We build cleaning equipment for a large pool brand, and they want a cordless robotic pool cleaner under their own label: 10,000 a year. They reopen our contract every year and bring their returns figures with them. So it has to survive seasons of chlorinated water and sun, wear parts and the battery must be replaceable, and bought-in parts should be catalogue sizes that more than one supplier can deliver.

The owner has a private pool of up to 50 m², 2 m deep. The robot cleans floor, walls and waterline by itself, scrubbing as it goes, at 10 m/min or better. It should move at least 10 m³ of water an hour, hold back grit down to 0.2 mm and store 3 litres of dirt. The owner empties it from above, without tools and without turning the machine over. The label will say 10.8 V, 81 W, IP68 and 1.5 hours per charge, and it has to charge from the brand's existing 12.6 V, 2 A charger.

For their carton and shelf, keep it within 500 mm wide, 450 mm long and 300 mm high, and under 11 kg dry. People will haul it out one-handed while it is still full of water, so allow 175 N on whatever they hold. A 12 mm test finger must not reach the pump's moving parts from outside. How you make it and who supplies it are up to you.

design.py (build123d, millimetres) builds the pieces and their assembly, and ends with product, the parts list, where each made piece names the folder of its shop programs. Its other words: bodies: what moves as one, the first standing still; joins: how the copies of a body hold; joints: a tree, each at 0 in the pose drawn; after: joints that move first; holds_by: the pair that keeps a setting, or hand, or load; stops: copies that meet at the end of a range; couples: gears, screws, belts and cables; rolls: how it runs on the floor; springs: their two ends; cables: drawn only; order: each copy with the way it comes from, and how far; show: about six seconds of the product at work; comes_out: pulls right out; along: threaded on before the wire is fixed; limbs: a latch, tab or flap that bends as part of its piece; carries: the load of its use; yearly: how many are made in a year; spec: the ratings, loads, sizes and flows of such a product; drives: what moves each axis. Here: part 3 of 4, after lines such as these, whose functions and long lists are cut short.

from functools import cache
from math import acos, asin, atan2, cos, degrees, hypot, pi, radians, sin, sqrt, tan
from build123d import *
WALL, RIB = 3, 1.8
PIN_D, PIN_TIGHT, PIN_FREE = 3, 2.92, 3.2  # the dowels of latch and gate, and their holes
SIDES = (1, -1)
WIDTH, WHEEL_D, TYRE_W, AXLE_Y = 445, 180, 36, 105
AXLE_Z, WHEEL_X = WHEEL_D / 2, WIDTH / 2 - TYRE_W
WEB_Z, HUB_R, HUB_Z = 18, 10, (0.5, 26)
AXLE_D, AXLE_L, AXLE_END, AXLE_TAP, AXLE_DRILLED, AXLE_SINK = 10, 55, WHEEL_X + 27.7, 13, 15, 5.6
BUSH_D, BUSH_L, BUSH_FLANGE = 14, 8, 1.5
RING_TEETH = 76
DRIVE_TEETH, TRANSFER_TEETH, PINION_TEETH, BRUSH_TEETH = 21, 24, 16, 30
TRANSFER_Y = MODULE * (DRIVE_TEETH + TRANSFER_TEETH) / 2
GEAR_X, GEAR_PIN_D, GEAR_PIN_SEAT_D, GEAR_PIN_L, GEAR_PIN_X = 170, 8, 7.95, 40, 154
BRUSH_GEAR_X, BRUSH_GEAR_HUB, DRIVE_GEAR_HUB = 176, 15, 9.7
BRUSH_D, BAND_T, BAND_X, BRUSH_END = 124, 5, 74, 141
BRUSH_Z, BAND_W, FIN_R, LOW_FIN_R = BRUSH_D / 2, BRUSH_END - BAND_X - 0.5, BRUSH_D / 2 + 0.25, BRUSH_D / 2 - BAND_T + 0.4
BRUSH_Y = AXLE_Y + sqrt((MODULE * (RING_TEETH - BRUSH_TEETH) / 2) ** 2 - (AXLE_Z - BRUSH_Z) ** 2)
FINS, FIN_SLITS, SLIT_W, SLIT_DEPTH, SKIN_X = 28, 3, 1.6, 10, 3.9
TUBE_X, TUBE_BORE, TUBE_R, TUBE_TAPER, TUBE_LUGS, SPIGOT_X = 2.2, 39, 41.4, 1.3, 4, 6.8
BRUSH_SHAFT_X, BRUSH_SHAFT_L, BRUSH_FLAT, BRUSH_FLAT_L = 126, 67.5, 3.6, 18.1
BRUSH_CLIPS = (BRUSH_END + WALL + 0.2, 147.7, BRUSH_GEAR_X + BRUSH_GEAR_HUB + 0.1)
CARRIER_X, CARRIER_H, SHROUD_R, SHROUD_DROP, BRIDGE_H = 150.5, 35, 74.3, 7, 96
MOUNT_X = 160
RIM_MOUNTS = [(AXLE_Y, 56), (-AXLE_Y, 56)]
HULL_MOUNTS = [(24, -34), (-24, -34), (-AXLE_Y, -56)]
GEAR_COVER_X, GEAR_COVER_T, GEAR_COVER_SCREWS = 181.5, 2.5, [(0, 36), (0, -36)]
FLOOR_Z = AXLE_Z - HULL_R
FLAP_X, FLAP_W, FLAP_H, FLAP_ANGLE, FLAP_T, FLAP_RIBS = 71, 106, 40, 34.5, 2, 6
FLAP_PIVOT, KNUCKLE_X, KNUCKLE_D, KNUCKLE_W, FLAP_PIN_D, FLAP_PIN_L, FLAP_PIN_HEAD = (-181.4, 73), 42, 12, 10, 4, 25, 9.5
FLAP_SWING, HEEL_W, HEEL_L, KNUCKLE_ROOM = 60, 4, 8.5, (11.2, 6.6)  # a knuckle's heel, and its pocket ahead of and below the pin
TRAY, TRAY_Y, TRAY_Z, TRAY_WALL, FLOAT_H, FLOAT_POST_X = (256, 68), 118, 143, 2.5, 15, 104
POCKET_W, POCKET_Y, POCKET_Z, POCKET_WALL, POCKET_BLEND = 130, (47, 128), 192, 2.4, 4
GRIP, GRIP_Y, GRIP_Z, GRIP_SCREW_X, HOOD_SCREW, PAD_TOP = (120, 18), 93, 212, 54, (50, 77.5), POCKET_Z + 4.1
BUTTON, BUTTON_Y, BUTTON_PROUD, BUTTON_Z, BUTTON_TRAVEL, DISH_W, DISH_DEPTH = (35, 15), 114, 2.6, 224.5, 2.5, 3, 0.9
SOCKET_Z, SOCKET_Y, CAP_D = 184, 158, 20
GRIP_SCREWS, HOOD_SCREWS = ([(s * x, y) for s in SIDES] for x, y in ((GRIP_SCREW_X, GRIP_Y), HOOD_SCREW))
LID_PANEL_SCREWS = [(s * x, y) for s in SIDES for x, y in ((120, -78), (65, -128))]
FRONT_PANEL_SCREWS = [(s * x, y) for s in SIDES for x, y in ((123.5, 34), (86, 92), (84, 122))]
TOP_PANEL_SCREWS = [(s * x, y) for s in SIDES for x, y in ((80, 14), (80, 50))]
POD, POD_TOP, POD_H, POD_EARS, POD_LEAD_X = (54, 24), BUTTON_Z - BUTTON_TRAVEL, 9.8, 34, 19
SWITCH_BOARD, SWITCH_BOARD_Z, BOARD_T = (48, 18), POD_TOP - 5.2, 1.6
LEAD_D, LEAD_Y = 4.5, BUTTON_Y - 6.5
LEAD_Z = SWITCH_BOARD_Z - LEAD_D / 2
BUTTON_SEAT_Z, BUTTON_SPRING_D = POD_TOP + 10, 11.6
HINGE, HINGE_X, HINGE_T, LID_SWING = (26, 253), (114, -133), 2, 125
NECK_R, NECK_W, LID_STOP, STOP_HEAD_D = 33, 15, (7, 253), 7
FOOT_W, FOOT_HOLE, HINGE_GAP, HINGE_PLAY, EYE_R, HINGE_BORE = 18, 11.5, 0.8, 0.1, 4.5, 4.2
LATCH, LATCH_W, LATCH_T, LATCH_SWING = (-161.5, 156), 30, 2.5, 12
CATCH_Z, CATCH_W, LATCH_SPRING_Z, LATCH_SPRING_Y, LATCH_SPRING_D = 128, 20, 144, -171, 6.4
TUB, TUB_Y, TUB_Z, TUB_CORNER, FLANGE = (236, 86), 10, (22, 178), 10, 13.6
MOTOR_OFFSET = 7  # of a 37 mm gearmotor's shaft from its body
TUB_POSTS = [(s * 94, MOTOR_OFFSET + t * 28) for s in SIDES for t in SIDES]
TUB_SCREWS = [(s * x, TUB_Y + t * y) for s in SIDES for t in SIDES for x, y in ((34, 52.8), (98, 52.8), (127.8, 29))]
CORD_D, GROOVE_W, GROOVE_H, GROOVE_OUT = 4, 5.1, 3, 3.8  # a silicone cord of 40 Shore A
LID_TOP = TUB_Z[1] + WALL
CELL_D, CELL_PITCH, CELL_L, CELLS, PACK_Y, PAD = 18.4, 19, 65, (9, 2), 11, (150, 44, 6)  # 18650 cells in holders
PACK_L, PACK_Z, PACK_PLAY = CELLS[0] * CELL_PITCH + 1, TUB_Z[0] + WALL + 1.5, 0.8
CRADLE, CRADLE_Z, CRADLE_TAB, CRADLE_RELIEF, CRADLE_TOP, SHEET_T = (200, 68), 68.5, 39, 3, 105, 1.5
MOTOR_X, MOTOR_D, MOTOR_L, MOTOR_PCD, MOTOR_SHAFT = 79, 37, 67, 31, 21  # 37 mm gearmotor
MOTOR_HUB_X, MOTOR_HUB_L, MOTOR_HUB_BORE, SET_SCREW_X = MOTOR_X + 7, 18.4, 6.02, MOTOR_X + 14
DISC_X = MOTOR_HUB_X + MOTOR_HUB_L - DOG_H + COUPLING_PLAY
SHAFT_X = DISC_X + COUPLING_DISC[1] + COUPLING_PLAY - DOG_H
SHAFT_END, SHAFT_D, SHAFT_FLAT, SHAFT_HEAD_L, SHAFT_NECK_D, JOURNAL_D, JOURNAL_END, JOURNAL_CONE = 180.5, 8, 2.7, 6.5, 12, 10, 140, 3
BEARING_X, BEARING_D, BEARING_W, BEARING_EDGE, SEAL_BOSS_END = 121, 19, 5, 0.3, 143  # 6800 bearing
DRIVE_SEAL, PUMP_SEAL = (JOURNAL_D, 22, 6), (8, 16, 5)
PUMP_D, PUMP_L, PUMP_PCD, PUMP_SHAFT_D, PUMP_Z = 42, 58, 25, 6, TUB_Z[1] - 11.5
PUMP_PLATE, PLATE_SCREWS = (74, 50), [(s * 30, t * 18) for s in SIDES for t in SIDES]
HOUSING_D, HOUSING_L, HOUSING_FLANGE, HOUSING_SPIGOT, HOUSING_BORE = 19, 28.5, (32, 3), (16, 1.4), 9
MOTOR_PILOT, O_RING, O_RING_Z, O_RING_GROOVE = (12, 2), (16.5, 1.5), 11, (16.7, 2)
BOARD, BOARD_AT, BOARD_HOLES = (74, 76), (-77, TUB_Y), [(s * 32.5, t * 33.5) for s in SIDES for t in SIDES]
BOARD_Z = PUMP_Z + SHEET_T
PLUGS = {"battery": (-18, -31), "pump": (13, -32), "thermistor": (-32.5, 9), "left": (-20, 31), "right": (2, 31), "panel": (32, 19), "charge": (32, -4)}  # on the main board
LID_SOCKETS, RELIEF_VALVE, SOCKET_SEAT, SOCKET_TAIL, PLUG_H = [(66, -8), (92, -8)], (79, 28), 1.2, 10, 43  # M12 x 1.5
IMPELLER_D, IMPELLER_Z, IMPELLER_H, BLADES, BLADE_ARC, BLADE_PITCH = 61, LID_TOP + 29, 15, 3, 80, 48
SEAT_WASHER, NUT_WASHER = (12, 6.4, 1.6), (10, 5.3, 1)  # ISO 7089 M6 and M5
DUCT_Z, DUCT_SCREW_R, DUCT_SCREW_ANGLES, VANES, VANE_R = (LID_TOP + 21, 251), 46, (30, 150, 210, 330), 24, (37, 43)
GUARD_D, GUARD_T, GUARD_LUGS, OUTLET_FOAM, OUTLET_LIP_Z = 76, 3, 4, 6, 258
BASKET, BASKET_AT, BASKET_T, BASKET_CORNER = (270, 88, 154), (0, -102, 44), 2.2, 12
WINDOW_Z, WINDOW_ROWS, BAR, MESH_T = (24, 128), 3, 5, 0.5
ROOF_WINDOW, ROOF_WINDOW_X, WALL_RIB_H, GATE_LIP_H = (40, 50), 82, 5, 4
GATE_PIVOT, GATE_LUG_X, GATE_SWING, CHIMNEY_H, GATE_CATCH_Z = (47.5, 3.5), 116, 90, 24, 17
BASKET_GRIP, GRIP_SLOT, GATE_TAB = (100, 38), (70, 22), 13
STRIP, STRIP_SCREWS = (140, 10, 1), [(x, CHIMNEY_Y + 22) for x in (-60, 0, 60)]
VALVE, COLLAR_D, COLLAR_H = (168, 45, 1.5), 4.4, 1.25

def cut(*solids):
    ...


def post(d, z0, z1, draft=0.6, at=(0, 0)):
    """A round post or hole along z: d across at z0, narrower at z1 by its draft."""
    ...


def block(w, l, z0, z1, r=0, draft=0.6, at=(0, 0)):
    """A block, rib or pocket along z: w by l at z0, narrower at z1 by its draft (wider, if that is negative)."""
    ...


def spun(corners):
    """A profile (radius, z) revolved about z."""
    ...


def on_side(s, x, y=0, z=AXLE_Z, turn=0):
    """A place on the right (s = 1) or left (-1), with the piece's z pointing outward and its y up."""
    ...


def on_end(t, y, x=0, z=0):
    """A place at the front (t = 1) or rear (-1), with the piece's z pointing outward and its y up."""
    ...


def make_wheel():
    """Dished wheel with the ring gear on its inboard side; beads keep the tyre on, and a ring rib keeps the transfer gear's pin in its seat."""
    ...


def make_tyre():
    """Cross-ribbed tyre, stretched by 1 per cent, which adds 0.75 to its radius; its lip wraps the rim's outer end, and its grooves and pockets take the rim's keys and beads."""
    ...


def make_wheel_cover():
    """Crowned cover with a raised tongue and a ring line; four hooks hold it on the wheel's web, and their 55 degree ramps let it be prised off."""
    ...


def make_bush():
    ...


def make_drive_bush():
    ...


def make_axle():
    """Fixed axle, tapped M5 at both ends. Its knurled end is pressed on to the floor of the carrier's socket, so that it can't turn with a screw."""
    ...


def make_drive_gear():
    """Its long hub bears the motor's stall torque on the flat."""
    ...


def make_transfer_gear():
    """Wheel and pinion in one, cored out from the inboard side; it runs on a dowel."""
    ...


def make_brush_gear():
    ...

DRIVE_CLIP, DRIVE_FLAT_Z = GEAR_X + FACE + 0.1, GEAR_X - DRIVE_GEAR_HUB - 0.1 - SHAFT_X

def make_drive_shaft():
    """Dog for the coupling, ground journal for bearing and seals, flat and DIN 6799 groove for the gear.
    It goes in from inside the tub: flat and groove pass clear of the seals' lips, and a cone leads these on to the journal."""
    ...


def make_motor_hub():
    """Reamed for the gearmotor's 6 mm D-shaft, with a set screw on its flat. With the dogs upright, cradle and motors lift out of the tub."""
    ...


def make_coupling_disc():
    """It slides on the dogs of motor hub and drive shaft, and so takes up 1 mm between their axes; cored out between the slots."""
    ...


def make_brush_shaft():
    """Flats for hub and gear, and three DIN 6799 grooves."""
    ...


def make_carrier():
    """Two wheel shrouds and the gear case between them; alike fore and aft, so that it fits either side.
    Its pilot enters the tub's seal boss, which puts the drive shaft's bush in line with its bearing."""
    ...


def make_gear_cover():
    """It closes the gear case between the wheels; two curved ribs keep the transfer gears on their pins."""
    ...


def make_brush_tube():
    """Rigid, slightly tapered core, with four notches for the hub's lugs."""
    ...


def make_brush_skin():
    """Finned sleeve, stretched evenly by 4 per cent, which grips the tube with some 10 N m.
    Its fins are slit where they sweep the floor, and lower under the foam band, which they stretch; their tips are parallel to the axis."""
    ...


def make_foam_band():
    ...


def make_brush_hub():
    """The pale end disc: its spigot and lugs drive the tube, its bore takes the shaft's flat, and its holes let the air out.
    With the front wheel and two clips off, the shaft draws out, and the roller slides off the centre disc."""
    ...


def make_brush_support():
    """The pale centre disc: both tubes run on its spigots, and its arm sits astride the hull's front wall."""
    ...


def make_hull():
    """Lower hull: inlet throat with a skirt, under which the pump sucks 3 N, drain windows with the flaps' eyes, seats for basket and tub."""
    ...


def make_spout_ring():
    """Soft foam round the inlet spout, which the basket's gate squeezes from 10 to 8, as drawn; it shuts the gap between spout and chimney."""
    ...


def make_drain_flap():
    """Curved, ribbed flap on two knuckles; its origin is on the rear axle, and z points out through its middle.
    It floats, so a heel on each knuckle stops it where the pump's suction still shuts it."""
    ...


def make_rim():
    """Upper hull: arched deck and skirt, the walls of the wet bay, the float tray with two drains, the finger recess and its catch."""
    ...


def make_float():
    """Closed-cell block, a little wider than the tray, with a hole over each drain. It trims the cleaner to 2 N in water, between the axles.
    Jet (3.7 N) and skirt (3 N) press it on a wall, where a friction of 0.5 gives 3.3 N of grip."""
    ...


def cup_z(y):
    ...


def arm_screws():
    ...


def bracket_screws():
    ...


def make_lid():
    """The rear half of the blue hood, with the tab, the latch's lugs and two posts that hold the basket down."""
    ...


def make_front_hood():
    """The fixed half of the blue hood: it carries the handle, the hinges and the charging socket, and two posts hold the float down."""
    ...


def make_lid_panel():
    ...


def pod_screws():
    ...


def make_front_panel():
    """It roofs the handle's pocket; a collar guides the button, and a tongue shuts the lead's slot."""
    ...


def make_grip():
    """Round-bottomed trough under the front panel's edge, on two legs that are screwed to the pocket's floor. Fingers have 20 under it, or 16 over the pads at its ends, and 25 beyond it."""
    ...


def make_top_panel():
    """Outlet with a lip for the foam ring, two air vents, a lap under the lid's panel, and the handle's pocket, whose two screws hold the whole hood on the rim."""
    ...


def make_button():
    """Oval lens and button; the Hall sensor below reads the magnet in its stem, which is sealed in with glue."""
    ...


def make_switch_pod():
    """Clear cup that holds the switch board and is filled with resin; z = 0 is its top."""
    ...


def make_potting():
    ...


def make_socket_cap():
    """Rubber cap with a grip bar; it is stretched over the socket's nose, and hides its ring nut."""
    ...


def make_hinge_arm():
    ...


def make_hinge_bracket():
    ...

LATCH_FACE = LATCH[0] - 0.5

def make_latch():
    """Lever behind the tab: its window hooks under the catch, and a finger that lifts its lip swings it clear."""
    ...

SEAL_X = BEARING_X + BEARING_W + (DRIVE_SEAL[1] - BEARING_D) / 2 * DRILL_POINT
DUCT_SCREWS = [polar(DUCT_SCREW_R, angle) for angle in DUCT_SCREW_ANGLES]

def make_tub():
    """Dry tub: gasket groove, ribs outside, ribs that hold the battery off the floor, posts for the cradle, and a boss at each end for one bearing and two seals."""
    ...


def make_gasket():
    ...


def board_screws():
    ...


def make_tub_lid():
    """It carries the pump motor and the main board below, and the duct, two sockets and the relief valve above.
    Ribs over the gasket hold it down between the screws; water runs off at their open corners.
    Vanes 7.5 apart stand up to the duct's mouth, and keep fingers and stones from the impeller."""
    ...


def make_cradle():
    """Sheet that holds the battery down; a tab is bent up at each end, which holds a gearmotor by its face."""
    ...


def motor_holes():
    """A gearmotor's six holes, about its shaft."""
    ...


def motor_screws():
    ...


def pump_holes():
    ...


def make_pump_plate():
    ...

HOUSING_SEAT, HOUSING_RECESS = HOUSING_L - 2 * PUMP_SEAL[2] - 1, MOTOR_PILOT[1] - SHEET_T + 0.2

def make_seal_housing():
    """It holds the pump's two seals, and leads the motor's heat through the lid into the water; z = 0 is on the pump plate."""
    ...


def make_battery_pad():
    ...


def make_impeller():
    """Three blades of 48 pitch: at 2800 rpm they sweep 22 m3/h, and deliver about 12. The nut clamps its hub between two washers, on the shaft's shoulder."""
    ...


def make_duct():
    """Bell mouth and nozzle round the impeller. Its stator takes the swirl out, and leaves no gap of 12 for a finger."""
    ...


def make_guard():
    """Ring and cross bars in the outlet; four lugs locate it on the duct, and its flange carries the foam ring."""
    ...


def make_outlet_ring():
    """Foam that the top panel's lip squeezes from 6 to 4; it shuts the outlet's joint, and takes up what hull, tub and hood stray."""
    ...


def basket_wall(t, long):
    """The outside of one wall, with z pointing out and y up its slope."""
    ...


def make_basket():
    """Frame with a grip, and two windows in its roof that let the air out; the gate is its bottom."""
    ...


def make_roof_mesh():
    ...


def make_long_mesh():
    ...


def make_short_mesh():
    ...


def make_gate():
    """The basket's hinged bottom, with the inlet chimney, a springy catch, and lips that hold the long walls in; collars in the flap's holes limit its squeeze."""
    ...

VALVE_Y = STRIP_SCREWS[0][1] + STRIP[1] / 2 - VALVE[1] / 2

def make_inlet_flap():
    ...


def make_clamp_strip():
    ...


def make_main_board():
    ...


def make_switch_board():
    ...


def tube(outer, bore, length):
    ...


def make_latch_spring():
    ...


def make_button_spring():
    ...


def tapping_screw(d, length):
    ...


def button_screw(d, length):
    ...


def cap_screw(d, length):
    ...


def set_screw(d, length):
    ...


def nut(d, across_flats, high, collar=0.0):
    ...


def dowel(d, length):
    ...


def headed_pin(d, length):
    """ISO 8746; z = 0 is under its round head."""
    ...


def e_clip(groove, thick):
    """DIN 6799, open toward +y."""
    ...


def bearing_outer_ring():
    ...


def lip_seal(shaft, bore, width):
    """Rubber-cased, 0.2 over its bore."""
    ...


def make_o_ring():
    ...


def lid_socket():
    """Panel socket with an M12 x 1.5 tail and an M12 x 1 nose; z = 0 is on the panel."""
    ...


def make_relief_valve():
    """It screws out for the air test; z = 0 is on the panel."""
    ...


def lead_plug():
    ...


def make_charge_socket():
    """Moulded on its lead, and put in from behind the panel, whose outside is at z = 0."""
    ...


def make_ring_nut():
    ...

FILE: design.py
def make_gearmotor():
    """37 mm spur gearmotor; z = 0 is its face, with six M3 on a 31 circle, and its shaft lies 7 off their centre."""
    with BuildPart() as motor:
        add(Pos(MOTOR_OFFSET, 0) * spun([(0, -MOTOR_L), (5, -MOTOR_L), (5, 3 - MOTOR_L), (16.5, 3 - MOTOR_L), (16.5, -26), (MOTOR_D / 2, -26), (MOTOR_D / 2, 0), (0, 0)]))
        add(post(12, 0, 6, 0))
        cut(post(6.06, -12, 6, 0))
        with Locations(*motor_holes()):
            cut(post(3, 0, -6, 0))
    return motor.part


def make_gearmotor_shaft():
    with BuildPart() as shaft:
        add(post(6, -11.9, MOTOR_SHAFT, 0))
        cut(block(8, 2, 8, MOTOR_SHAFT, 0, 0, (0, 3.5)))
    return shaft.part


def make_pump_motor():
    """42 mm brushless motor; z = 0 is its face, with four M3 on a 25 circle."""
    pilot_r, pilot_h, bore = MOTOR_PILOT[0] / 2, MOTOR_PILOT[1], PUMP_SEAL[0] / 2 + 0.03
    with BuildPart() as motor:
        with BuildSketch(Plane.XZ):
            Polygon((0, -PUMP_L), (PUMP_D / 2 - 2, -PUMP_L), (PUMP_D / 2, 2 - PUMP_L), (PUMP_D / 2, 0), (pilot_r, 0), (pilot_r, pilot_h), (bore, pilot_h), (bore, -45), (0, -45), align=None)
        revolve(axis=Axis.Z)
        with Locations(*pump_holes()):
            cut(post(3, 0, -6, 0))
    return motor.part


PUMP_SHOULDER, PUMP_THREAD = IMPELLER_Z - SEAT_WASHER[2] - PUMP_Z, IMPELLER_Z + IMPELLER_H - PUMP_Z


def make_pump_shaft():
    with BuildPart() as shaft:
        add(spun([(0, -44.9), (PUMP_SEAL[0] / 2, -44.9), (PUMP_SEAL[0] / 2, PUMP_SHOULDER - 1), (PUMP_SEAL[0] / 2 - 0.25, PUMP_SHOULDER), (0, PUMP_SHOULDER)]))
        add([post(PUMP_SHAFT_D, PUMP_SHOULDER, PUMP_THREAD - 1, 0), post(5, PUMP_THREAD - 1, PUMP_THREAD + 9, 0)])
        cut(block(8, 2, PUMP_SHOULDER + 1, PUMP_THREAD, 0, 0, (0, 3.5)))
    return shaft.part


def make_battery():
    """Eighteen sleeved 18650 cells between two holders, with the protection board at one side."""
    columns, rows = CELLS
    with BuildPart() as pack:
        with BuildSketch(Plane.XZ):
            with Locations((0, rows * CELL_PITCH / 2)):
                with GridLocations(CELL_PITCH, CELL_PITCH, columns, rows):
                    Circle(CELL_D / 2)
        extrude(amount=CELL_L / 2, both=True)
        add([block(PACK_L, 6, 0, rows * CELL_PITCH, 0, 0, (0, t * (CELL_L / 2 - 1))) for t in SIDES])
        add(block(70, 2.5, 6, 30, 0, 0, (0, CELL_L / 2 + 3)))
    return pack.part


# ---------------------------------------------------------------- places
def meshed(turn, teeth_here, way, teeth_there):
    """The turn of a gear that lies in direction way from one that stands at turn."""
    return way + 180 - (180 - (way - turn) * teeth_here) / teeth_there


def transfer_turn(s, t):
    return meshed(0, DRIVE_TEETH, 0 if s * t > 0 else 180, TRANSFER_TEETH)


def wheel_turn(s, t):
    way, step = 180 if s * t > 0 else 0, 360 / RING_TEETH
    turn = way - (way - transfer_turn(s, t)) * PINION_TEETH / RING_TEETH
    return turn + step * round(((212 if t < 0 else 325) - turn) / step)


def brush_turn(s):
    way = degrees(atan2(BRUSH_Z - AXLE_Z, s * (BRUSH_Y - AXLE_Y)))
    return way - (way - wheel_turn(s, 1)) * RING_TEETH / BRUSH_TEETH


CORNERS = [(s, t) for s in SIDES for t in SIDES]
FLIP = Rot(180, 0, 0)
AT_BASKET = Location(BASKET_AT)


def at_wheel(s, t, z=0.0):
    return on_side(s, WHEEL_X + z, t * AXLE_Y, AXLE_Z, wheel_turn(s, t))


def at_brush(s, x):
    return on_side(s, x, BRUSH_Y, BRUSH_Z, brush_turn(s))


def at_hinge(x):
    return on_side(1, x, *HINGE)


def from_below(x, y, z):
    return Location((x, y, z)) * FLIP


def at_mesh(t, long):
    return AT_BASKET * basket_wall(t, long) * Pos(0, sum(WINDOW_Z) / 2, -BASKET_T - MESH_T)


if __name__ == "__main__":
    wheel, tyre, wheel_cover, bush, axle = make_wheel(), make_tyre(), make_wheel_cover(), make_bush(), make_axle()
    carrier, gear_cover, drive_gear, transfer_gear, brush_gear = make_carrier(), make_gear_cover(), make_drive_gear(), make_transfer_gear(), make_brush_gear()
    brush_tube, brush_skin, foam_band, brush_hub, brush_shaft = make_brush_tube(), make_brush_skin(), make_foam_band(), make_brush_hub(), make_brush_shaft()
    drive_shaft, gearmotor, gearmotor_shaft, drain_flap = make_drive_shaft(), make_gearmotor(), make_gearmotor_shaft(), make_drain_flap()
    hinge_arm, hinge_bracket, motor_hub, coupling_disc = make_hinge_arm(), make_hinge_bracket(), make_motor_hub(), make_coupling_disc()

    long_mesh, short_mesh, roof_mesh, drive_bush = make_long_mesh(), make_short_mesh(), make_roof_mesh(), make_drive_bush()
    short_screw, screw, long_screw, small_screw = tapping_screw(3.5, 9.5), tapping_screw(3.5, 13), tapping_screw(3.5, 16), tapping_screw(2.9, 9.5)
    grip_screw, stop_screw, long_m3, socket_washer = tapping_screw(3.5, 19), cap_screw(4, 8), button_screw(3, 10), tube(17, 12, 1.5)
    m3, m4, m5, grub = button_screw(3, 6), button_screw(4, 12), button_screw(5, 12), set_screw(4, 5)
    axle_washer, nylon_washer, hinge_nut, socket_nut = tube(15, 5.3, 1.2), tube(9, 4.3, HINGE_GAP), nut(4, 7, 3.2, 1.8), nut(12, 18, 6)
    inner_ring, outer_ring, drive_seal, pump_seal = tube(12.9, JOURNAL_D, BEARING_W), bearing_outer_ring(), lip_seal(*DRIVE_SEAL), lip_seal(*PUMP_SEAL)
    gear_pin, gate_pin, flap_pin = dowel(GEAR_PIN_D, GEAR_PIN_L), dowel(PIN_D, 10), headed_pin(FLAP_PIN_D, FLAP_PIN_L)
    drive_clip, brush_clip = e_clip(6, 0.7), e_clip(8, 1)
    assembly = Compound(children=[
        Location() * make_hull(),  # Hull-1
        Location() * make_spout_ring(),  # Spout ring-1
        Location() * make_rim(),  # Rim-1
        *[Location((s * FLAP_X, -AXLE_Y, AXLE_Z), (90 + FLAP_ANGLE, 0, 0)) * drain_flap for s in SIDES],  # Drain flap
        *[on_side(-t, -t * (s * FLAP_X + t * (KNUCKLE_X - FLAP_PIN_HEAD)), *FLAP_PIVOT) * flap_pin for s, t in CORNERS],  # Flap pin
        Location((0, TRAY_Y, TRAY_Z + TRAY_WALL)) * make_float(),  # Float-1
        Location() * make_front_hood(),  # Front hood-1
        Location() * make_front_panel(),  # Front panel-1
        Location() * make_top_panel(),  # Top panel-1
        Location() * make_lid(),  # Lid-1
        Location() * make_lid_panel(),  # Lid panel-1
        Location() * make_grip(),  # Grip-1
        *[Location((x, y, PAD_TOP)) * grip_screw for x, y in HOOD_SCREWS],  # Hood screw
        *[from_below(x, y, POCKET_Z - POCKET_WALL) * grip_screw for x, y in GRIP_SCREWS],  # Grip screw
        *[from_below(x, y, cup_z(y) - 2.4) * short_screw for x, y in FRONT_PANEL_SCREWS],  # Front panel screw
        *[from_below(x, y, cup_z(y) - 2.4) * screw for x, y in TOP_PANEL_SCREWS],  # Top panel screw
        *[from_below(x, y, cup_z(y) - 2.4) * short_screw for x, y in LID_PANEL_SCREWS],  # Lid panel screw
        *[Location((x, 0, 0)) * hinge_arm for x in HINGE_X],  # Hinge arm
        *[Location((x - HINGE_GAP, 0, 0)) * hinge_bracket for x in HINGE_X],  # Hinge bracket
        *[at_hinge(x - HINGE_GAP) * nylon_washer for x in HINGE_X],  # Hinge washer
        *[at_hinge(x + HINGE_T + HINGE_PLAY) * m4 for x in HINGE_X],  # Hinge bolt
        *[at_hinge(x - HINGE_GAP - HINGE_T) * FLIP * hinge_nut for x in HINGE_X],  # Hinge nut
        *[on_side(1, x - HINGE_GAP, *LID_STOP) * stop_screw for x in HINGE_X],  # Stop screw
        *[on_side(1, x - HINGE_GAP - HINGE_T, *LID_STOP) * FLIP * hinge_nut for x in HINGE_X],  # Stop nut
        *[from_below(x, y, z - HINGE_T) * screw for x, y, z in arm_screws()],  # Arm screw
        *[from_below(x, y, z - HINGE_T) * screw for x, y, z in bracket_screws()],  # Bracket screw
        Location() * make_latch(),  # Latch-1
        on_side(1, -20, *LATCH) * dowel(PIN_D, 40),  # Latch pin-1
        on_end(1, LATCH_SPRING_Y, 0, LATCH_SPRING_Z) * make_latch_spring(),  # Latch spring-1
        Location() * make_button(),  # Button-1
        Location((0, BUTTON_Y, BUTTON_Z + 1)) * dowel(6, 3),  # Magnet-1
        Location((0, BUTTON_Y, POD_TOP)) * make_button_spring(),  # Button spring-1
        Location((0, BUTTON_Y, POD_TOP)) * make_switch_pod(),  # Switch pod-1
        Location((0, BUTTON_Y, SWITCH_BOARD_Z)) * make_switch_board(),  # Switch board-1
        Location((0, BUTTON_Y, POD_TOP)) * make_potting(),  # Potting-1
        *[from_below(x, y, z - 2.5) * short_screw for x, y, z in pod_screws()],  # Pod screw
        on_end(1, SOCKET_Y, 0, SOCKET_Z) * make_charge_socket(),  # Charge socket-1
        on_end(1, SOCKET_Y, 0, SOCKET_Z) * make_ring_nut(),  # Socket nut-1
        on_end(1, SOCKET_Y, 0, SOCKET_Z) * make_socket_cap(),  # Socket cap-1
        *[on_side(s, CARRIER_X) * carrier for s in SIDES],  # Carrier
        *[on_side(s, MOUNT_X + WALL, y, AXLE_Z + v) * screw for s in SIDES for y, v in RIM_MOUNTS + HULL_MOUNTS],  # Carrier screw
        *[on_side(s, GEAR_COVER_X) * gear_cover for s in SIDES],  # Gear cover
        *[on_side(s, GEAR_COVER_X + GEAR_COVER_T, y, AXLE_Z + v) * short_screw for s in SIDES for y, v in GEAR_COVER_SCREWS],  # Gear cover screw
        *[on_side(s, CARRIER_X + BUSH_L) * drive_bush for s in SIDES],  # Drive bush
        *[on_side(s, GEAR_X) * drive_gear for s in SIDES],  # Drive gear
        *[on_side(s, DRIVE_CLIP) * drive_clip for s in SIDES],  # Drive clip
        *[on_side(s, GEAR_PIN_X, t * TRANSFER_Y) * gear_pin for s, t in CORNERS],  # Gear pin
        *[on_side(s, GEAR_X, t * TRANSFER_Y, AXLE_Z, transfer_turn(s, t)) * transfer_gear for s, t in CORNERS],  # Transfer gear
        *[on_side(s, AXLE_END - AXLE_L, t * AXLE_Y) * axle for s, t in CORNERS],  # Axle
        *[on_side(s, AXLE_END - AXLE_L - WALL, t * AXLE_Y) * FLIP * m5 for s, t in CORNERS],  # Axle screw
        *[at_wheel(s, t) * wheel for s, t in CORNERS],  # Wheel
        *[at_wheel(s, t) * tyre for s, t in CORNERS],  # Tyre
        *[at_wheel(s, t) * wheel_cover for s, t in CORNERS],  # Wheel cover
        *[at_wheel(s, t, HUB_Z[1]) * bush for s, t in CORNERS],  # Bush
        *[at_wheel(s, t, HUB_Z[0]) * FLIP * bush for s, t in CORNERS],  # Bush
        *[on_side(s, BRUSH_GEAR_X - BUSH_FLANGE - 0.2, BRUSH_Y, BRUSH_Z) * bush for s in SIDES],  # Bush
        *[on_side(s, CARRIER_X, BRUSH_Y, BRUSH_Z) * FLIP * bush for s in SIDES],  # Bush
        *[on_side(s, AXLE_END, t * AXLE_Y) * axle_washer for s, t in CORNERS],  # Wheel washer
        *[on_side(s, AXLE_END + 1.2, t * AXLE_Y) * m5 for s, t in CORNERS],  # Wheel screw
        on_side(1, 0, BRUSH_Y, BRUSH_Z) * make_brush_support(),  # Brush support-1
        *[at_brush(s, TUBE_X) * brush_tube for s in SIDES],  # Brush tube
        *[at_brush(s, SKIN_X) * brush_skin for s in SIDES],  # Brush skin
        *[at_brush(s, BAND_X + 0.3) * foam_band for s in SIDES],  # Foam band
        *[at_brush(s, BRUSH_END) * brush_hub for s in SIDES],  # Brush hub
        *[at_brush(s, BRUSH_SHAFT_X) * brush_shaft for s in SIDES],  # Brush shaft
        *[at_brush(s, BRUSH_GEAR_X) * brush_gear for s in SIDES],  # Brush gear
        *[on_side(s, x, BRUSH_Y, BRUSH_Z, 90 * s) * brush_clip for x in BRUSH_CLIPS for s in SIDES],  # Brush clip
        Location() * make_tub(),  # Tub-1
        Location((0, TUB_Y, TUB_Z[1] - GROOVE_H + CORD_D / 2)) * make_gasket(),  # Gasket-1
        Location() * make_tub_lid(),  # Tub lid-1
        *[Location((x, y, LID_TOP)) * long_screw for x, y in TUB_SCREWS],  # Tub lid screw
        *[from_below(x, y, FLOOR_Z + WALL) * long_screw for x, y in TUB_POSTS],  # Tub screw
        Location((0, PACK_Y, PACK_Z)) * make_battery(),  # Battery-1
        Location((0, PACK_Y, CRADLE_Z - PAD[2])) * make_battery_pad(),  # Battery pad-1
        Location() * make_cradle(),  # Cradle-1
        *[Location((x, y, CRADLE_Z + SHEET_T)) * screw for x, y in TUB_POSTS],  # Cradle screw
        *[on_side(s, MOTOR_X, turn=90 - 90 * s) * gearmotor for s in SIDES],  # Gearmotor
        *[on_side(s, MOTOR_X) * gearmotor_shaft for s in SIDES],  # Gearmotor shaft
        *[on_side(s, MOTOR_X + SHEET_T, y, AXLE_Z + z) * m3 for s in SIDES for y, z in motor_screws()],  # Motor screw
        *[on_side(s, SHAFT_X) * drive_shaft for s in SIDES],  # Drive shaft
        *[on_side(s, MOTOR_HUB_X) * motor_hub for s in SIDES],  # Motor hub
        *[on_side(s, DISC_X) * coupling_disc for s in SIDES],  # Coupling disc
        *[Location((s * SET_SCREW_X, 0, AXLE_Z + 2.5 + 5)) * grub for s in SIDES],  # Set screw
        *[on_side(s, BEARING_X) * inner_ring for s in SIDES],  # Bearing inner ring
        *[on_side(s, BEARING_X) * outer_ring for s in SIDES],  # Bearing outer ring
        *[on_side(s, SEAL_X + k * DRIVE_SEAL[2]) * drive_seal for k in (0, 1) for s in SIDES],  # Drive seal
        Location((0, 0, PUMP_Z)) * make_pump_motor(),  # Pump motor-1
        Location((0, 0, PUMP_Z)) * make_pump_shaft(),  # Pump shaft-1
        Location((0, 0, PUMP_Z)) * make_pump_plate(),  # Pump plate-1
        Location((0, 0, BOARD_Z)) * make_seal_housing(),  # Seal housing-1
        Location((0, 0, BOARD_Z + O_RING_Z)) * make_o_ring(),  # Housing ring-1
        *[Location((x, y, BOARD_Z + HOUSING_FLANGE[1])) * long_m3 for x, y in pump_holes()],  # Pump screw
        *[from_below(x, y, PUMP_Z) * short_screw for x, y in PLATE_SCREWS],  # Plate screw
        *[Location((0, 0, BOARD_Z + HOUSING_SEAT + k * PUMP_SEAL[2])) * pump_seal for k in (0, 1)],  # Pump seal
        Location((0, 0, IMPELLER_Z)) * make_impeller(),  # Impeller-1
        Location((0, 0, PUMP_Z + PUMP_SHOULDER)) * tube(*SEAT_WASHER),  # Seat washer-1
        Location((0, 0, IMPELLER_Z + IMPELLER_H)) * tube(*NUT_WASHER),  # Nut washer-1
        Location((0, 0, IMPELLER_Z + IMPELLER_H + NUT_WASHER[2])) * nut(5, 8, 4.7, 1.5),  # Impeller nut-1
        Location() * make_duct(),  # Duct-1
        Location((0, 0, DUCT_Z[1])) * make_guard(),  # Guard-1
        Location((0, 0, DUCT_Z[1] + GUARD_T)) * make_outlet_ring(),  # Outlet ring-1
        *[Location((x, y, DUCT_Z[0] + WALL)) * screw for x, y in DUCT_SCREWS],  # Duct screw
        from_below(*BOARD_AT, BOARD_Z) * make_main_board(),  # Main board-1
        *[from_below(x, y, BOARD_Z - BOARD_T) * small_screw for x, y in board_screws()],  # Board screw
        *[Location((x, y, LID_TOP)) * socket_washer for x, y in (*LID_SOCKETS, RELIEF_VALVE)],  # Socket washer
        Location((*RELIEF_VALVE, LID_TOP)) * make_relief_valve(),  # Relief valve-1
        Location((*LID_SOCKETS[0], LID_TOP)) * lid_socket(),  # Button socket-1
        Location((*LID_SOCKETS[1], LID_TOP)) * lid_socket(),  # Supply socket-1
        *[from_below(x, y, TUB_Z[1]) * socket_nut for x, y in (*LID_SOCKETS, RELIEF_VALVE)],  # Lid socket nut
        Location((*LID_SOCKETS[0], LID_TOP)) * lead_plug(),  # Button plug-1
        Location((*LID_SOCKETS[1], LID_TOP)) * lead_plug(),  # Supply plug-1
        AT_BASKET * make_basket(),  # Basket-1
        *[at_mesh(t, True) * long_mesh for t in SIDES],  # Long mesh
        *[at_mesh(t, False) * short_mesh for t in SIDES],  # Short mesh
        *[AT_BASKET * Pos(s * ROOF_WINDOW_X, 0, BASKET[2] - BASKET_T - MESH_T) * roof_mesh for s in SIDES],  # Roof mesh
        AT_BASKET * make_gate(),  # Gate-1
        *[AT_BASKET * on_side(s, GATE_LUG_X - 2.5, *GATE_PIVOT) * gate_pin for s in SIDES],  # Gate pin
        AT_BASKET * Pos(0, 0, CHIMNEY_H) * make_inlet_flap(),  # Inlet flap-1
        AT_BASKET * Pos(0, STRIP_SCREWS[0][1], CHIMNEY_H + COLLAR_H) * make_clamp_strip(),  # Clamp strip-1
        *[AT_BASKET * Pos(x, y, CHIMNEY_H + COLLAR_H + STRIP[2]) * small_screw for x, y in STRIP_SCREWS],  # Strip screw
    ])


# ---------------------------------------------------------------- the product
BLACK, BLUE, GREY, PALE, STEEL = "#2c2c2e plastic", "#3b86ee plastic", "#c4c6c9 plastic", "#dcdcdc plastic", "stainless steel"
HANDS = {1: "right", -1: "left"}
PLACES = [f"{HANDS[s]} {'front' if t > 0 else 'rear'}" for s, t in CORNERS]
UP, DOWN, ALONG_X = [0, 0, 1], [0, 0, -1], [1, 0, 0]
WHEEL_RATIO = TRANSFER_TEETH / DRIVE_TEETH * RING_TEETH / PINION_TEETH


def made(name, material, finish, **more):
    return {name: {"folder": name.lower().replace(" ", "_"), "material": material, "finish": finish, **more}}


def bought(what, *names, **more):
    return {name: {"bought": what, **more} for name in names}


def tapped(spots):
    return [{"male": False, "d": 3, "pitch": 0.5, "from": [*spot, 0], "to": [*spot, -6]} for spot in spots]


def copies(name, count, first=1):
    return [f"{name}-{k}" for k in range(first, first + count)]


def put(names, way=None, travel=40, **more):
    return {"put": names if isinstance(names, list) else [names], **({"from": way, "travel": travel} if way else {}), **more}


def hinge(name, at, axis=ALONG_X, on="frame", **more):
    return {"name": name, "type": "hinge", "on": on, "moves": name, "at": list(at), "axis": axis, **more}


def plug(name, below, aside=0):
    return [BOARD_AT[0] + PLUGS[name][0] + aside, BOARD_AT[1] - PLUGS[name][1], BOARD_Z - BOARD_T - below]


def cable(d, finish, *points):
    return {"d": d, "finish": finish, "through": [["frame", list(at), list(way)] for at, way in points]}


def pair(d, *points):
    """A red and a black lead, side by side."""
    beside = lambda x, y, z, way, by: (x, y + by, z) if abs(way[0]) >= 1 else (x + by, y, z)
    return [cable(d, finish, *[(beside(*at, way, s * 0.6 * d), way) for at, way in points]) for s, finish in zip(SIDES, ("red rubber", "black rubber"))]


def side_steps(k, s):
    """One side's carrier, brush half, gears and wheels."""
    out, back, side, (front, rear) = [s, 0, 0], [-s, 0, 0], HANDS[s], (2 * k - 1, 2 * k)
    both = lambda name: [f"{name}-{front}", f"{name}-{rear}"]
    steps = [
        {"group": f"{side} carrier", "steps": [put(f"Carrier-{k}"), put(f"Bush-{8 + k}", out), put(f"Bush-{10 + k}", back), put(f"Drive bush-{k}", out), put(both("Gear pin"), out),
                                               put(both("Axle"), out), put(both("Axle screw"), back)]},
        put(f"@{side} carrier", out, 60), put(copies("Carrier screw", 5, 5 * k - 4), out, 60),
        {"group": f"{side} brush", "steps": [put(f"Brush tube-{k}"), put(f"Brush skin-{k}", out, 150), put(f"Foam band-{k}", out, 80), put(f"Brush hub-{k}", out)]},
        put(f"@{side} brush", path=[[s * 4.8, 0, 0], [0, 0, -140]]), put(f"Brush shaft-{k}", out, 80), put([f"Brush clip-{k}", f"Brush clip-{2 + k}"], [0, 1, 0], 80),
        put(f"Drive gear-{k}", out, 60), put(f"Drive clip-{k}", path=[[0, 0, -10], [s * 60, 0, 0]]),
        put(f"Brush gear-{k}", out, 60), put(f"Brush clip-{4 + k}", path=[[0, 10, 0], [s * 60, 0, 0]]),
        put(both("Transfer gear"), out, 60), put(f"Gear cover-{k}", out, 60), put(both("Gear cover screw"), out, 60)]
    for i in (front, rear):
        steps += [{"group": f"{PLACES[i - 1]} wheel", "steps": [put(f"Wheel-{i}"), put(f"Bush-{i}", out), put(f"Bush-{4 + i}", back), put(f"Tyre-{i}", out)]},
                  put(f"@{PLACES[i - 1]} wheel", out), put(f"Wheel washer-{i}", out), put(f"Wheel screw-{i}", out), put(f"Wheel cover-{i}", out)]
    return steps


NUMBERED_SIDES = list(enumerate(SIDES, 1))
NUMBERED_CORNERS = [(i, place, s, t) for i, (place, (s, t)) in enumerate(zip(PLACES, CORNERS), 1)]
GATE_AT = (0, BASKET_AT[1] + GATE_PIVOT[0], BASKET_AT[2] + GATE_PIVOT[1])
BASKET_LIFT, PACK_TERMINAL_Y = 230, PACK_Y + CELL_L / 2 + 4
SOCKET_THREADS = [{"male": True, "d": 12, "pitch": 1.5, "from": [0, 0, 0], "to": [0, 0, -SOCKET_TAIL]}, {"male": True, "d": 12, "pitch": 1, "from": [0, 0, 13], "to": [0, 0, 4.5]}]
PLUG_THREAD = [{"male": False, "d": 12, "pitch": 1, "from": [0, 0, 5], "to": [0, 0, 13]}]

product = {
    "name": "Cordless pool cleaner",
    "yearly": 10000,
    "pieces": {
        **made("Hull", "ASA", BLACK), **made("Rim", "ASA", BLACK), **made("Carrier", "ASA", BLACK), **made("Gear cover", "ASA", BLACK),
        **made("Drain flap", "PP", PALE), **made("Float", "foam", "white foam"), **made("Spout ring", "foam", "grey foam"),
        **made("Front hood", "ASA", BLUE), **made("Lid", "ASA", BLUE),
        **made("Front panel", "ASA", GREY), **made("Top panel", "ASA", GREY), **made("Lid panel", "ASA", GREY), **made("Grip", "ASA", GREY),
        **made("Hinge arm", "stainless steel 316", STEEL), **made("Hinge bracket", "stainless steel 316", STEEL),
        **made("Latch", "acetal (POM)", BLACK), **made("Button", "PC", PALE), **made("Switch pod", "PC", "clear"),
        **made("Latch spring", "stainless steel 316", STEEL), **made("Button spring", "stainless steel 316", STEEL),
        **made("Switch board", "FR4", "green"), **made("Main board", "FR4", "green"), **made("Socket cap", "rubber EPDM", "black rubber"),
        **made("Wheel", "acetal (POM)", BLACK), **made("Tyre", "TPE", "#35373a rubber"), **made("Wheel cover", "ASA", PALE),
        **made("Bush", "acetal (POM)", "white plastic"), **made("Drive bush", "acetal (POM)", "white plastic"), **made("Axle", "stainless steel 316", STEEL),
        **made("Drive gear", "acetal (POM)", "white plastic"), **made("Transfer gear", "acetal (POM)", "white plastic"), **made("Brush gear", "acetal (POM)", "white plastic"),
        **made("Drive shaft", "stainless steel 316", STEEL), **made("Brush shaft", "stainless steel 316", STEEL),
        **made("Motor hub", "aluminium 6061-T6", "aluminium"), **made("Coupling disc", "acetal (POM)", "white plastic"),
        **made("Brush support", "acetal (POM)", PALE), **made("Brush tube", "ABS", BLACK), **made("Brush hub", "ASA", PALE),
        **made("Brush skin", "TPE", "#1e1e20 rubber"), **made("Foam band", "foam", "#3c3f42 foam"),
        **made("Tub", "PC-ABS", "dark grey plastic"), **made("Tub lid", "PC-ABS", "dark grey plastic"), **made("Gasket", "silicone", "red rubber"),
        **made("Battery pad", "foam", "black foam"), **made("Outlet ring", "foam", "grey foam"),
        **made("Cradle", "galvanised steel DX51D", "zinc steel"), **made("Pump plate", "galvanised steel DX51D", "zinc steel"),
        **made("Seal housing", "aluminium 6061-T6", "dark grey aluminium"), **made("Impeller", "PP-GF30", BLACK), **made("Duct", "ASA", BLACK), **made("Guard", "ASA", GREY),
        # The mesh is woven PP of 180 microns; it is drawn as plain sheet
        **made("Basket", "PP", GREY), **made("Gate", "PP", GREY), **made("Long mesh", "fabric", "white fabric"), **made("Short mesh", "fabric", "white fabric"),
        **made("Roof mesh", "fabric", "white fabric"), **made("Inlet flap", "silicone", "white rubber"), **made("Clamp strip", "stainless steel 316", STEEL),
        # Screws in the wet are of A4; those in metal threads go in with thread locker, or have a locking nut
        **bought("TAPPING 3.5x9.5", "Front panel screw", "Lid panel screw", "Pod screw", "Gear cover screw", "Plate screw", finish=STEEL),
        **bought("TAPPING 3.5x13", "Top panel screw", "Arm screw", "Bracket screw", "Carrier screw", "Cradle screw", "Duct screw", finish=STEEL),
        **bought("TAPPING 3.5x16", "Tub lid screw", "Tub screw", finish=STEEL),
        **bought("TAPPING 3.5x19", "Hood screw", "Grip screw", finish=STEEL),
        **bought("TAPPING 2.9x9.5", "Board screw", "Strip screw", finish=STEEL),
        **bought("ISO7380 M3x6", "Motor screw"), **bought("ISO7380 M3x10", "Pump screw"), **bought("ISO4026 M4x5", "Set screw"),
        **bought("ISO7380 M4x12", "Hinge bolt", finish=STEEL), **bought("NYLON M4", "Hinge washer"), **bought("ISO10511 M4", "Hinge nut", "Stop nut", finish=STEEL),
        **bought("ISO4762 M4x8", "Stop screw", finish=STEEL), **bought("ISO7089 M6", "Seat washer", finish=STEEL), **bought("ISO7089 M5", "Nut washer", finish=STEEL),
        **bought("ISO7380 M5x12", "Axle screw", "Wheel screw", finish=STEEL), **bought("ISO7040 M5", "Impeller nut", finish=STEEL),
        **bought("large washer DIN 9021 M5, A4", "Wheel washer", finish=STEEL, material="stainless steel 316"),
        **bought("DIN6799 6", "Drive clip", finish=STEEL), **bought("DIN6799 8", "Brush clip", finish=STEEL),
        **bought("ISO2338 8x40", "Gear pin", finish=STEEL),
        # Pins that only their fit holds in plastic are grooved; the grooves are left off
        **bought("grooved pin ISO 8742 3 x 40, A4", "Latch pin", finish=STEEL, material="stainless steel 316"),
        **bought("round-head grooved pin ISO 8746 4 x 25, A4", "Flap pin", finish=STEEL, material="stainless steel 316"),
        **bought("grooved pin ISO 8741 3 x 10, A4", "Gate pin", finish=STEEL, material="stainless steel 316"),
        **bought("BEARING 6800", "Bearing inner ring", "Bearing outer ring"), **bought("MAGNET 6x3", "Magnet"),
        **bought("ISO4035 M12x1.5", "Lid socket nut", finish=STEEL), **bought("ORING 16.5x1.5", "Housing ring", material="rubber EPDM"),
        **bought("sealing washer 12 x 17 x 1.5, EPDM", "Socket washer", finish="black rubber", material="rubber EPDM"),
        **bought("IP68 panel socket M12, 5 poles, A-coded", "Button socket", finish="black plastic", grams=8, threads=SOCKET_THREADS),
        **bought("IP68 panel socket M12, 2 poles, 4 A, B-coded", "Supply socket", finish="black plastic", grams=8, threads=SOCKET_THREADS),
        **bought("IP68 pressure relief valve M12, opens at 0.3 bar", "Relief valve", finish="black plastic", grams=5, threads=SOCKET_THREADS[:1]),
        **bought("IP68 plug M12, 5 poles, A-coded, moulded on its lead", "Button plug", finish="black plastic", grams=10, threads=PLUG_THREAD),
        **bought("IP68 plug M12, 2 poles, 4 A, B-coded, moulded on its lead", "Supply plug", finish="black plastic", grams=10, threads=PLUG_THREAD),
        **bought("shaft seal 10 x 22 x 6, FKM", "Drive seal", finish="black rubber", material="rubber FKM", grams=3),
        **bought("shaft seal 8 x 16 x 5, FKM", "Pump seal", finish="black rubber", material="rubber FKM", grams=1.5),
        **bought("clear polyurethane potting resin", "Potting", finish="clear", material="resin", grams=5),
        **bought("IP68 charging socket, 2 poles, 12.6 V 3 A, M12, rear-mounted, moulded on the supply plug's lead", "Charge socket", finish="black plastic", grams=9,
                 threads=[{"male": True, "d": 12, "pitch": 1, "from": [0, 0, 5.8], "to": [0, 0, -WALL]}]),
        **bought("slotted ring nut M12 x 1, A4", "Socket nut", finish=STEEL, material="stainless steel 316", threads=[{"male": False, "d": 12, "pitch": 1, "from": [0, 0, 0], "to": [0, 0, 2]}]),
        **bought("lithium-ion battery pack 3S6P 10.8 V 13.2 Ah with protection board and thermistor", "Battery", finish="blue plastic", grams=900),
        **bought("DC gear motor 37 mm 12 V 10 W 50:1", "Gearmotor", finish="steel", grams=195, threads=tapped(motor_holes())),
        **bought("DC gear motor 37 mm 12 V 10 W 50:1", "Gearmotor shaft", finish="steel", grams=10),
        **bought("brushless motor 42 mm 10.8 V 60 W 2800 rpm with built-in driver", "Pump motor", finish="black paint", grams=381, threads=tapped(pump_holes())),
        **bought("brushless motor 42 mm 10.8 V 60 W 2800 rpm with built-in driver", "Pump shaft", finish=STEEL, grams=39,
                 threads=[{"male": True, "d": 5, "pitch": 0.8, "from": [0, 0, PUMP_THREAD + 9], "to": [0, 0, PUMP_THREAD - 1]}]),
    },
    "bodies": {
        "frame": ["Hull-1"],
        **{f"{HANDS[s]} drive shaft": [f"{name}-{k}" for name in ("Drive shaft", "Coupling disc", "Motor hub", "Gearmotor shaft", "Set screw", "Bearing inner ring", "Drive gear", "Drive clip")]
           for k, s in NUMBERED_SIDES},
        **{f"{place} transfer gear": [f"Transfer gear-{i}"] for i, place, s, t in NUMBERED_CORNERS},
        **{f"{place} wheel": [f"Wheel-{i}", f"Tyre-{i}", f"Wheel cover-{i}", f"Bush-{i}", f"Bush-{4 + i}"] for i, place, s, t in NUMBERED_CORNERS},
        **{f"{HANDS[s]} brush": [f"{name}-{k}" for name in ("Brush shaft", "Brush hub", "Brush tube", "Brush skin", "Foam band", "Brush gear", "Brush clip")] + [f"Brush clip-{2 + k}", f"Brush clip-{4 + k}"]
           for k, s in NUMBERED_SIDES},
        "impeller": ["Pump shaft-1", "Seat washer-1", "Impeller-1", "Nut washer-1", "Impeller nut-1"],
        "lid": ["Lid-1", "Lid panel-1", "Latch spring-1", *copies("Lid panel screw", 4), *copies("Hinge arm", 2), *copies("Arm screw", 4)],
        "latch": ["Latch-1", "Latch pin-1"],
        **{f"{HANDS[s]} drain flap": [f"Drain flap-{k}", *copies("Flap pin", 2, 2 * k - 1)] for k, s in NUMBERED_SIDES},
        "button": ["Button-1", "Magnet-1"],
        "basket": ["Basket-1", *copies("Long mesh", 2), *copies("Short mesh", 2), *copies("Roof mesh", 2), *copies("Gate pin", 2)],
        "gate": ["Gate-1", "Inlet flap-1", "Clamp strip-1", *copies("Strip screw", 3)],
    },

    "joins": [
        # Bushes are a light press at best: a seat and a neighbour trap each flange
        *[[f"Bush-{first + i}", f"Wheel-{i}", "press"] for i in range(1, 5) for first in (0, 4)],
        *[[f"Bush-{first + k}", f"Carrier-{k}", "press"] for k in (1, 2) for first in (8, 10)],
        *[join for i in range(1, 5) for join in ([f"Tyre-{i}", f"Wheel-{i}", "press"], [f"Wheel cover-{i}", f"Wheel-{i}", "snap"], [f"Gear pin-{i}", f"Carrier-{(i + 1) // 2}", "press"],
                                                 [f"Axle-{i}", f"Carrier-{(i + 1) // 2}", "press"], [f"Flap pin-{i}", f"Drain flap-{(i + 1) // 2}", "press"])],
        *[join for k in (1, 2) for join in (
            [f"Drive bush-{k}", f"Carrier-{k}", "press"], [f"Gate pin-{k}", "Basket-1", "press"],
            [f"Brush skin-{k}", f"Brush tube-{k}", "press"], [f"Foam band-{k}", f"Brush skin-{k}", "press"], [f"Brush hub-{k}", f"Brush tube-{k}", "press"],
            [f"Bearing outer ring-{k}", "Tub-1", "press"],  # a push fit, kept in by the seals behind it
            [f"Drive seal-{k}", "Tub-1", "press"], [f"Drive seal-{2 + k}", "Tub-1", "press"], [f"Pump seal-{k}", "Seal housing-1", "press"],
            *[[f"{mesh} mesh-{k}", "Basket-1", "weld"] for mesh in ("Long", "Short", "Roof")])],
        ["Latch pin-1", "Latch-1", "press"], ["Magnet-1", "Button-1", "glue"], ["Socket cap-1", "Charge socket-1", "press"], ["Potting-1", "Switch pod-1", "glue"],
        ["Float-1", "Rim-1", "press"], ["Battery pad-1", "Cradle-1", "glue"], ["Outlet ring-1", "Guard-1", "glue"], ["Spout ring-1", "Hull-1", "glue"],
    ],
    "joints": [
        *[hinge(f"{place} wheel", (s * WHEEL_X, t * AXLE_Y, AXLE_Z)) for i, place, s, t in NUMBERED_CORNERS],
        *[hinge(f"{place} transfer gear", (s * GEAR_X, t * TRANSFER_Y, AXLE_Z)) for i, place, s, t in NUMBERED_CORNERS],
        *[hinge(f"{HANDS[s]} drive shaft", (s * BEARING_X, 0, AXLE_Z)) for s in SIDES],
        *[hinge(f"{HANDS[s]} brush", (s * MOUNT_X, BRUSH_Y, BRUSH_Z)) for s in SIDES],
        hinge("impeller", (0, 0, PUMP_Z), UP),
        # Fully open, the lid lies on its stop, 18 degrees past its balance
        hinge("lid", (0, *HINGE), [-1, 0, 0], range=[0, LID_SWING], after={"latch": LATCH_SWING}, holds_by="hand"),
        hinge("latch", (0, *LATCH), [-1, 0, 0], "lid", range=[0, LATCH_SWING]),
        # The pump sucks the flaps shut, as drawn; in air they hang ajar, and the water inside swings them open to their stops
        *[hinge(f"{HANDS[s]} drain flap", (s * FLAP_X, *FLAP_PIVOT), [-1, 0, 0], range=[0, FLAP_SWING], holds_by="load") for s in SIDES],
        {"name": "button", "type": "slide", "on": "frame", "moves": "button", "at": [0, BUTTON_Y, BUTTON_Z], "axis": DOWN, "range": [0, BUTTON_TRAVEL]},
        {"name": "basket", "type": "slide", "on": "frame", "moves": "basket", "at": list(BASKET_AT), "axis": UP, "range": [0, BASKET_LIFT], "comes_out": True, "holds_by": "hand",
         "after": {"latch": LATCH_SWING, "lid": LID_SWING}},
        hinge("gate", GATE_AT, ALONG_X, "basket", range=[0, GATE_SWING], holds_by=["Gate-1", "Basket-1"], after={"latch": LATCH_SWING, "lid": LID_SWING, "basket": BASKET_LIFT, "gate catch": 8}),
    ],
    "limbs": [
        {"name": "gate catch", "of": "Gate-1", "box": [[-13, -BASKET[1] / 2 - 3, 0], [13, -BASKET[1] / 2, GATE_CATCH_Z + GATE_TAB + 1]], "at": [0, BASKET_AT[1] - BASKET[1] / 2 - 1.25, BASKET_AT[2]],
         "axis": ALONG_X, "range": [0, 8]},
        {"name": "inlet flap", "of": "Inlet flap-1", "box": [[-VALVE[0] / 2 - 1, VALVE_Y - VALVE[1] / 2 - 1, -1], [VALVE[0] / 2 + 1, STRIP_SCREWS[0][1] - STRIP[1] / 2 - 2, 3]],
         "at": [0, BASKET_AT[1] + STRIP_SCREWS[0][1] - STRIP[1] / 2 - 2, BASKET_AT[2] + CHIMNEY_H + VALVE[2] / 2], "axis": [-1, 0, 0], "range": [0, 70]},
    ],
    "couples": [couple for k, s in NUMBERED_SIDES for side, front, rear in [(HANDS[s], 2 * k - 1, 2 * k)] for couple in (
        {"follows": f"{side} rear transfer gear", "drive": f"{side} rear wheel", "ratio": RING_TEETH / PINION_TEETH, "between": [f"Transfer gear-{rear}", f"Wheel-{rear}"]},
        {"follows": f"{side} drive shaft", "drive": f"{side} rear transfer gear", "ratio": -TRANSFER_TEETH / DRIVE_TEETH, "between": [f"Drive gear-{k}", f"Transfer gear-{rear}"]},
        {"follows": f"{side} front transfer gear", "drive": f"{side} drive shaft", "ratio": -DRIVE_TEETH / TRANSFER_TEETH, "between": [f"Transfer gear-{front}", f"Drive gear-{k}"]},
        {"follows": f"{side} front wheel", "drive": f"{side} front transfer gear", "ratio": PINION_TEETH / RING_TEETH, "between": [f"Wheel-{front}", f"Transfer gear-{front}"]},
        {"follows": f"{side} brush", "drive": f"{side} front wheel", "ratio": RING_TEETH / BRUSH_TEETH, "between": [f"Brush gear-{k}", f"Wheel-{front}"]})],
    "stops": [
        {"joint": "lid", "at": 0, "between": ["Lid-1", "Rim-1"]}, {"joint": "lid", "at": LID_SWING, "between": ["Hinge arm-1", "Stop screw-1"]},
        {"joint": "latch", "at": 0, "between": ["Latch-1", "Lid-1"]}, {"joint": "latch", "at": LATCH_SWING, "between": ["Latch-1", "Lid-1"]},
        {"joint": "button", "at": 0, "between": ["Button-1", "Front panel-1"]}, {"joint": "button", "at": BUTTON_TRAVEL, "between": ["Button-1", "Switch pod-1"]},
        {"joint": "basket", "at": 0, "between": ["Gate-1", "Hull-1"]}, {"joint": "gate", "at": 0, "between": ["Gate-1", "Basket-1"]},
        *[{"joint": f"{HANDS[s]} drain flap", "at": at, "between": [f"Drain flap-{k}", "Hull-1"]} for k, s in NUMBERED_SIDES for at in (0, FLAP_SWING)],
    ],
    "springs": [
        {"copy": "Latch spring-1", "from": ["lid", [0, LATCH_SPRING_Y, LATCH_SPRING_Z]], "to": ["latch", [0, LATCH_FACE, LATCH_SPRING_Z]]},
        {"copy": "Button spring-1", "from": ["frame", [0, BUTTON_Y, POD_TOP]], "to": ["button", [0, BUTTON_Y, BUTTON_SEAT_Z]]},
    ],
    "rolls": {"along": [0, 1, 0], "wheels": [[f"{place} wheel", f"Tyre-{i}"] for i, place, s, t in NUMBERED_CORNERS]},
    # A gearmotor gives 0.55 N m at 105 rpm and 1.6 N m at its driver's limit; the open gears pass on 85 per cent
    "drives": [
        *[{"joint": f"{HANDS[s]} rear wheel", "by": [f"Gearmotor-{k}", f"Gearmotor shaft-{k}"], "rated": 2.5, "peak": 7.3, "speed": round(105 * 6 / WHEEL_RATIO)} for k, s in NUMBERED_SIDES],
        {"joint": "impeller", "by": ["Pump motor-1", "Pump shaft-1"], "rated": 0.15, "peak": 0.4, "speed": 2800 * 6},
    ],
    # Battery rail: 10.8 V (12.6 V full) from the pack's protection board, 7.5 A at work and 21 A at peak; 2.5 mm2 leads to J1 (XT60, 30 A), then a 25 A fuse; thermistor to J8
    # Pump: 5.5 A, 14.7 A at peak, by its own 15 A fuse, switched by a MOSFET and read by a shunt and amplifier; 1.5 mm2 leads from J2 (XT30, 15 A)
    # Gearmotors: 0.9 A each, limited to 3 A by a DRV8870 each, whose shunt the controller reads: it backs off from a stall, then stops; 0.5 mm2 leads from J3 (left) and J4 (right), JST VH
    # Logic rail: 3.3 V, 40 mA at work, from the board's regulator, which pack or charger feeds, for controller and gyroscope; asleep, the board takes 0.3 mA
    # Button and lamps: Hall sensor and two LEDs on 3.3 V, five cores from J5 by a socket in the tub's lid; a press stops all three motors
    # Charging: 2 A from the charging socket, two cores by a socket in the tub's lid to J6, then by a fuse and two MOSFETs, which the controller turns on only between 0 and 45 C
    # The leads of battery and gearmotors lie in loops, which let the tub's lid rise 100; the hood's leads let the hood rise as far
    "cables": [
        *pair(3.6, ((25, PACK_TERMINAL_Y, PACK_Z + 30), UP), ((52, 42, 96), (1, 0, 0.3)), ((84, 41, 121), UP), ((62, 41, 141), (-1, 0, 0)), ((-20, 41, 120), (-1, 0, -0.2)),
              ((-74, 41, 114), (-1, 0, 0)), (plug("battery", 32), UP), (plug("battery", 16), UP)),
        cable(1.4, "white rubber", ((-30, PACK_TERMINAL_Y, PACK_Z + 30), UP), ((-12, 42, 82), (1, -0.3, 0.3)), ((30, 32, 96), UP), ((-20, 31, 112), (-1, 0, 0)),
              ((-92, 10, 122), (-1, -0.5, 0.3)), (plug("thermistor", 22), UP), (plug("thermistor", 6), UP)),
        *pair(2.8, ((-PUMP_D / 2 + 4, 12, PUMP_Z - PUMP_L + 14), (-1, 0.6, 0)), ((-44, 30, 126), (-1, 0.6, 0.3)), (plug("pump", 22), UP), (plug("pump", 11), UP)),
        *[lead for s, reach, low, high in ((1, 70, 100, 134), (-1, 24, 104, 124)) for x in [s * (MOTOR_X - MOTOR_L + 7)] for lead in pair(
            1.6, ((x, MOTOR_OFFSET - 16.5, AXLE_Z), (0, -1, 0)), ((x + 16, -23, low - 4), (1, -0.2, 0.3)), ((reach, -25, (low + high) / 2), UP), ((reach - 16, -25.5, high), (-1, 0, 0)),
            ((plug(HANDS[s], 0)[0] + 16, -24, high), (-1, 0, 0)), (plug(HANDS[s], 17), UP), (plug(HANDS[s], 9), UP))],
        *[cable(4, "grey rubber", (plug(name, 6), DOWN), ((-30, y, z), (1, 0.3 * s, 0)), ((10, y + 5 * s, z), (1, 0, 0)), ((x - 18, y / 4 - 6, z + 4), (1, -0.4 * s, 0)), ((x, v, LID_TOP - SOCKET_TAIL), UP))
          for name, s, y, z, (x, v) in (("panel", -1, -21, 144, LID_SOCKETS[0]), ("charge", 1, 24, 144, LID_SOCKETS[1]))],
        cable(LEAD_D, "black rubber", ((*LID_SOCKETS[0], LID_TOP + PLUG_H), UP), ((67, -24, 240), (0.1, -1, 0)), ((73, -41, 219), (0.3, 0, -1)), ((79, -18, 198), (0, 1, 0)), ((82, 40, 197), (0, 1, 0)),
              ((90, 86, 203), (0, 1, 0.4)), ((70, LEAD_Y, LEAD_Z), (-1, 0, 0)), ((POD_LEAD_X, LEAD_Y, LEAD_Z), (-1, 0, 0))),
        cable(LEAD_D, "black rubber", ((*LID_SOCKETS[1], LID_TOP + PLUG_H), UP), ((89, 7, 239), (-0.1, 1, 0)), ((90, 30, 218), (0.1, 1, -1)), ((97, 74, 195), (0, 1, -0.3)), ((72, 100, 174), (-1, 0.1, -0.4)),
              ((-50, 91, 168), (-1, 0, 0)), ((-68, 108, 166), (0, 1, 0)), ((-50, 125, 169), (1, 0, 0.1)), ((-18, 120, 180), (1, 0, 0.2)), ((0, SOCKET_Y - 20, SOCKET_Z), (0, 1, 0))),
    ],
    "order": [
        {"group": "motors", "steps": [
            put("Cradle-1"), put("Battery pad-1", DOWN),
            *[step for k, s in NUMBERED_SIDES for step in (put([f"Gearmotor-{k}", f"Gearmotor shaft-{k}"], path=[[-s * 22, 0, 0], [0, 0, 60]]), put(copies("Motor screw", 4, 4 * k - 3), [s, 0, 0]),
                                                           put(f"Motor hub-{k}", [s, 0, 0]), put(f"Set screw-{k}", UP))]]},
        {"group": "pump", "steps": [put("Pump plate-1"), put(["Pump motor-1", "Pump shaft-1"], DOWN, 80), put("Seal housing-1", UP, 80), put(copies("Pump screw", 4), UP, 80),
                                    put("Pump seal-1", UP, 70), put("Pump seal-2", UP, 70), put("Housing ring-1", UP, 70)]},
        {"group": "tub lid", "steps": [
            put("Tub lid-1"), put("@pump", DOWN, 80), put(copies("Plate screw", 4), DOWN, 80), put("Main board-1", DOWN, 80), put(copies("Board screw", 4), DOWN, 80),
            put(copies("Socket washer", 3), UP), put(["Button socket-1", "Supply socket-1", "Relief valve-1"], UP), put(copies("Lid socket nut", 3), DOWN)]},
        {"group": "sealed unit", "steps": [
            put("Tub-1"),
            *[step for k, s in NUMBERED_SIDES for out in [[s, 0, 0]] for step in (
                put([f"Bearing inner ring-{k}", f"Bearing outer ring-{k}"], out), put(f"Drive seal-{k}", out), put(f"Drive seal-{2 + k}", out),
                put(f"Drive shaft-{k}", path=[[-s * 70, 0, 0], [0, 0, 110]]), put(f"Coupling disc-{k}", path=[[-s * 6, 0, 0], [0, 0, 110]]))],
            put("Battery-1", UP, 160), put("@motors", UP, 120), put(copies("Cradle screw", 4), UP, 130),
            put("Gasket-1", UP), put("@tub lid", UP, 80), put(copies("Tub lid screw", 12), UP), put("Seat washer-1", UP), put("Impeller-1", UP), put("Nut washer-1", UP), put("Impeller nut-1", UP),
            put("Duct-1", UP), put(copies("Duct screw", 4), UP, 80), put("Guard-1", UP), put("Outlet ring-1", UP),
            put(["Button plug-1", "Supply plug-1"], UP)]},
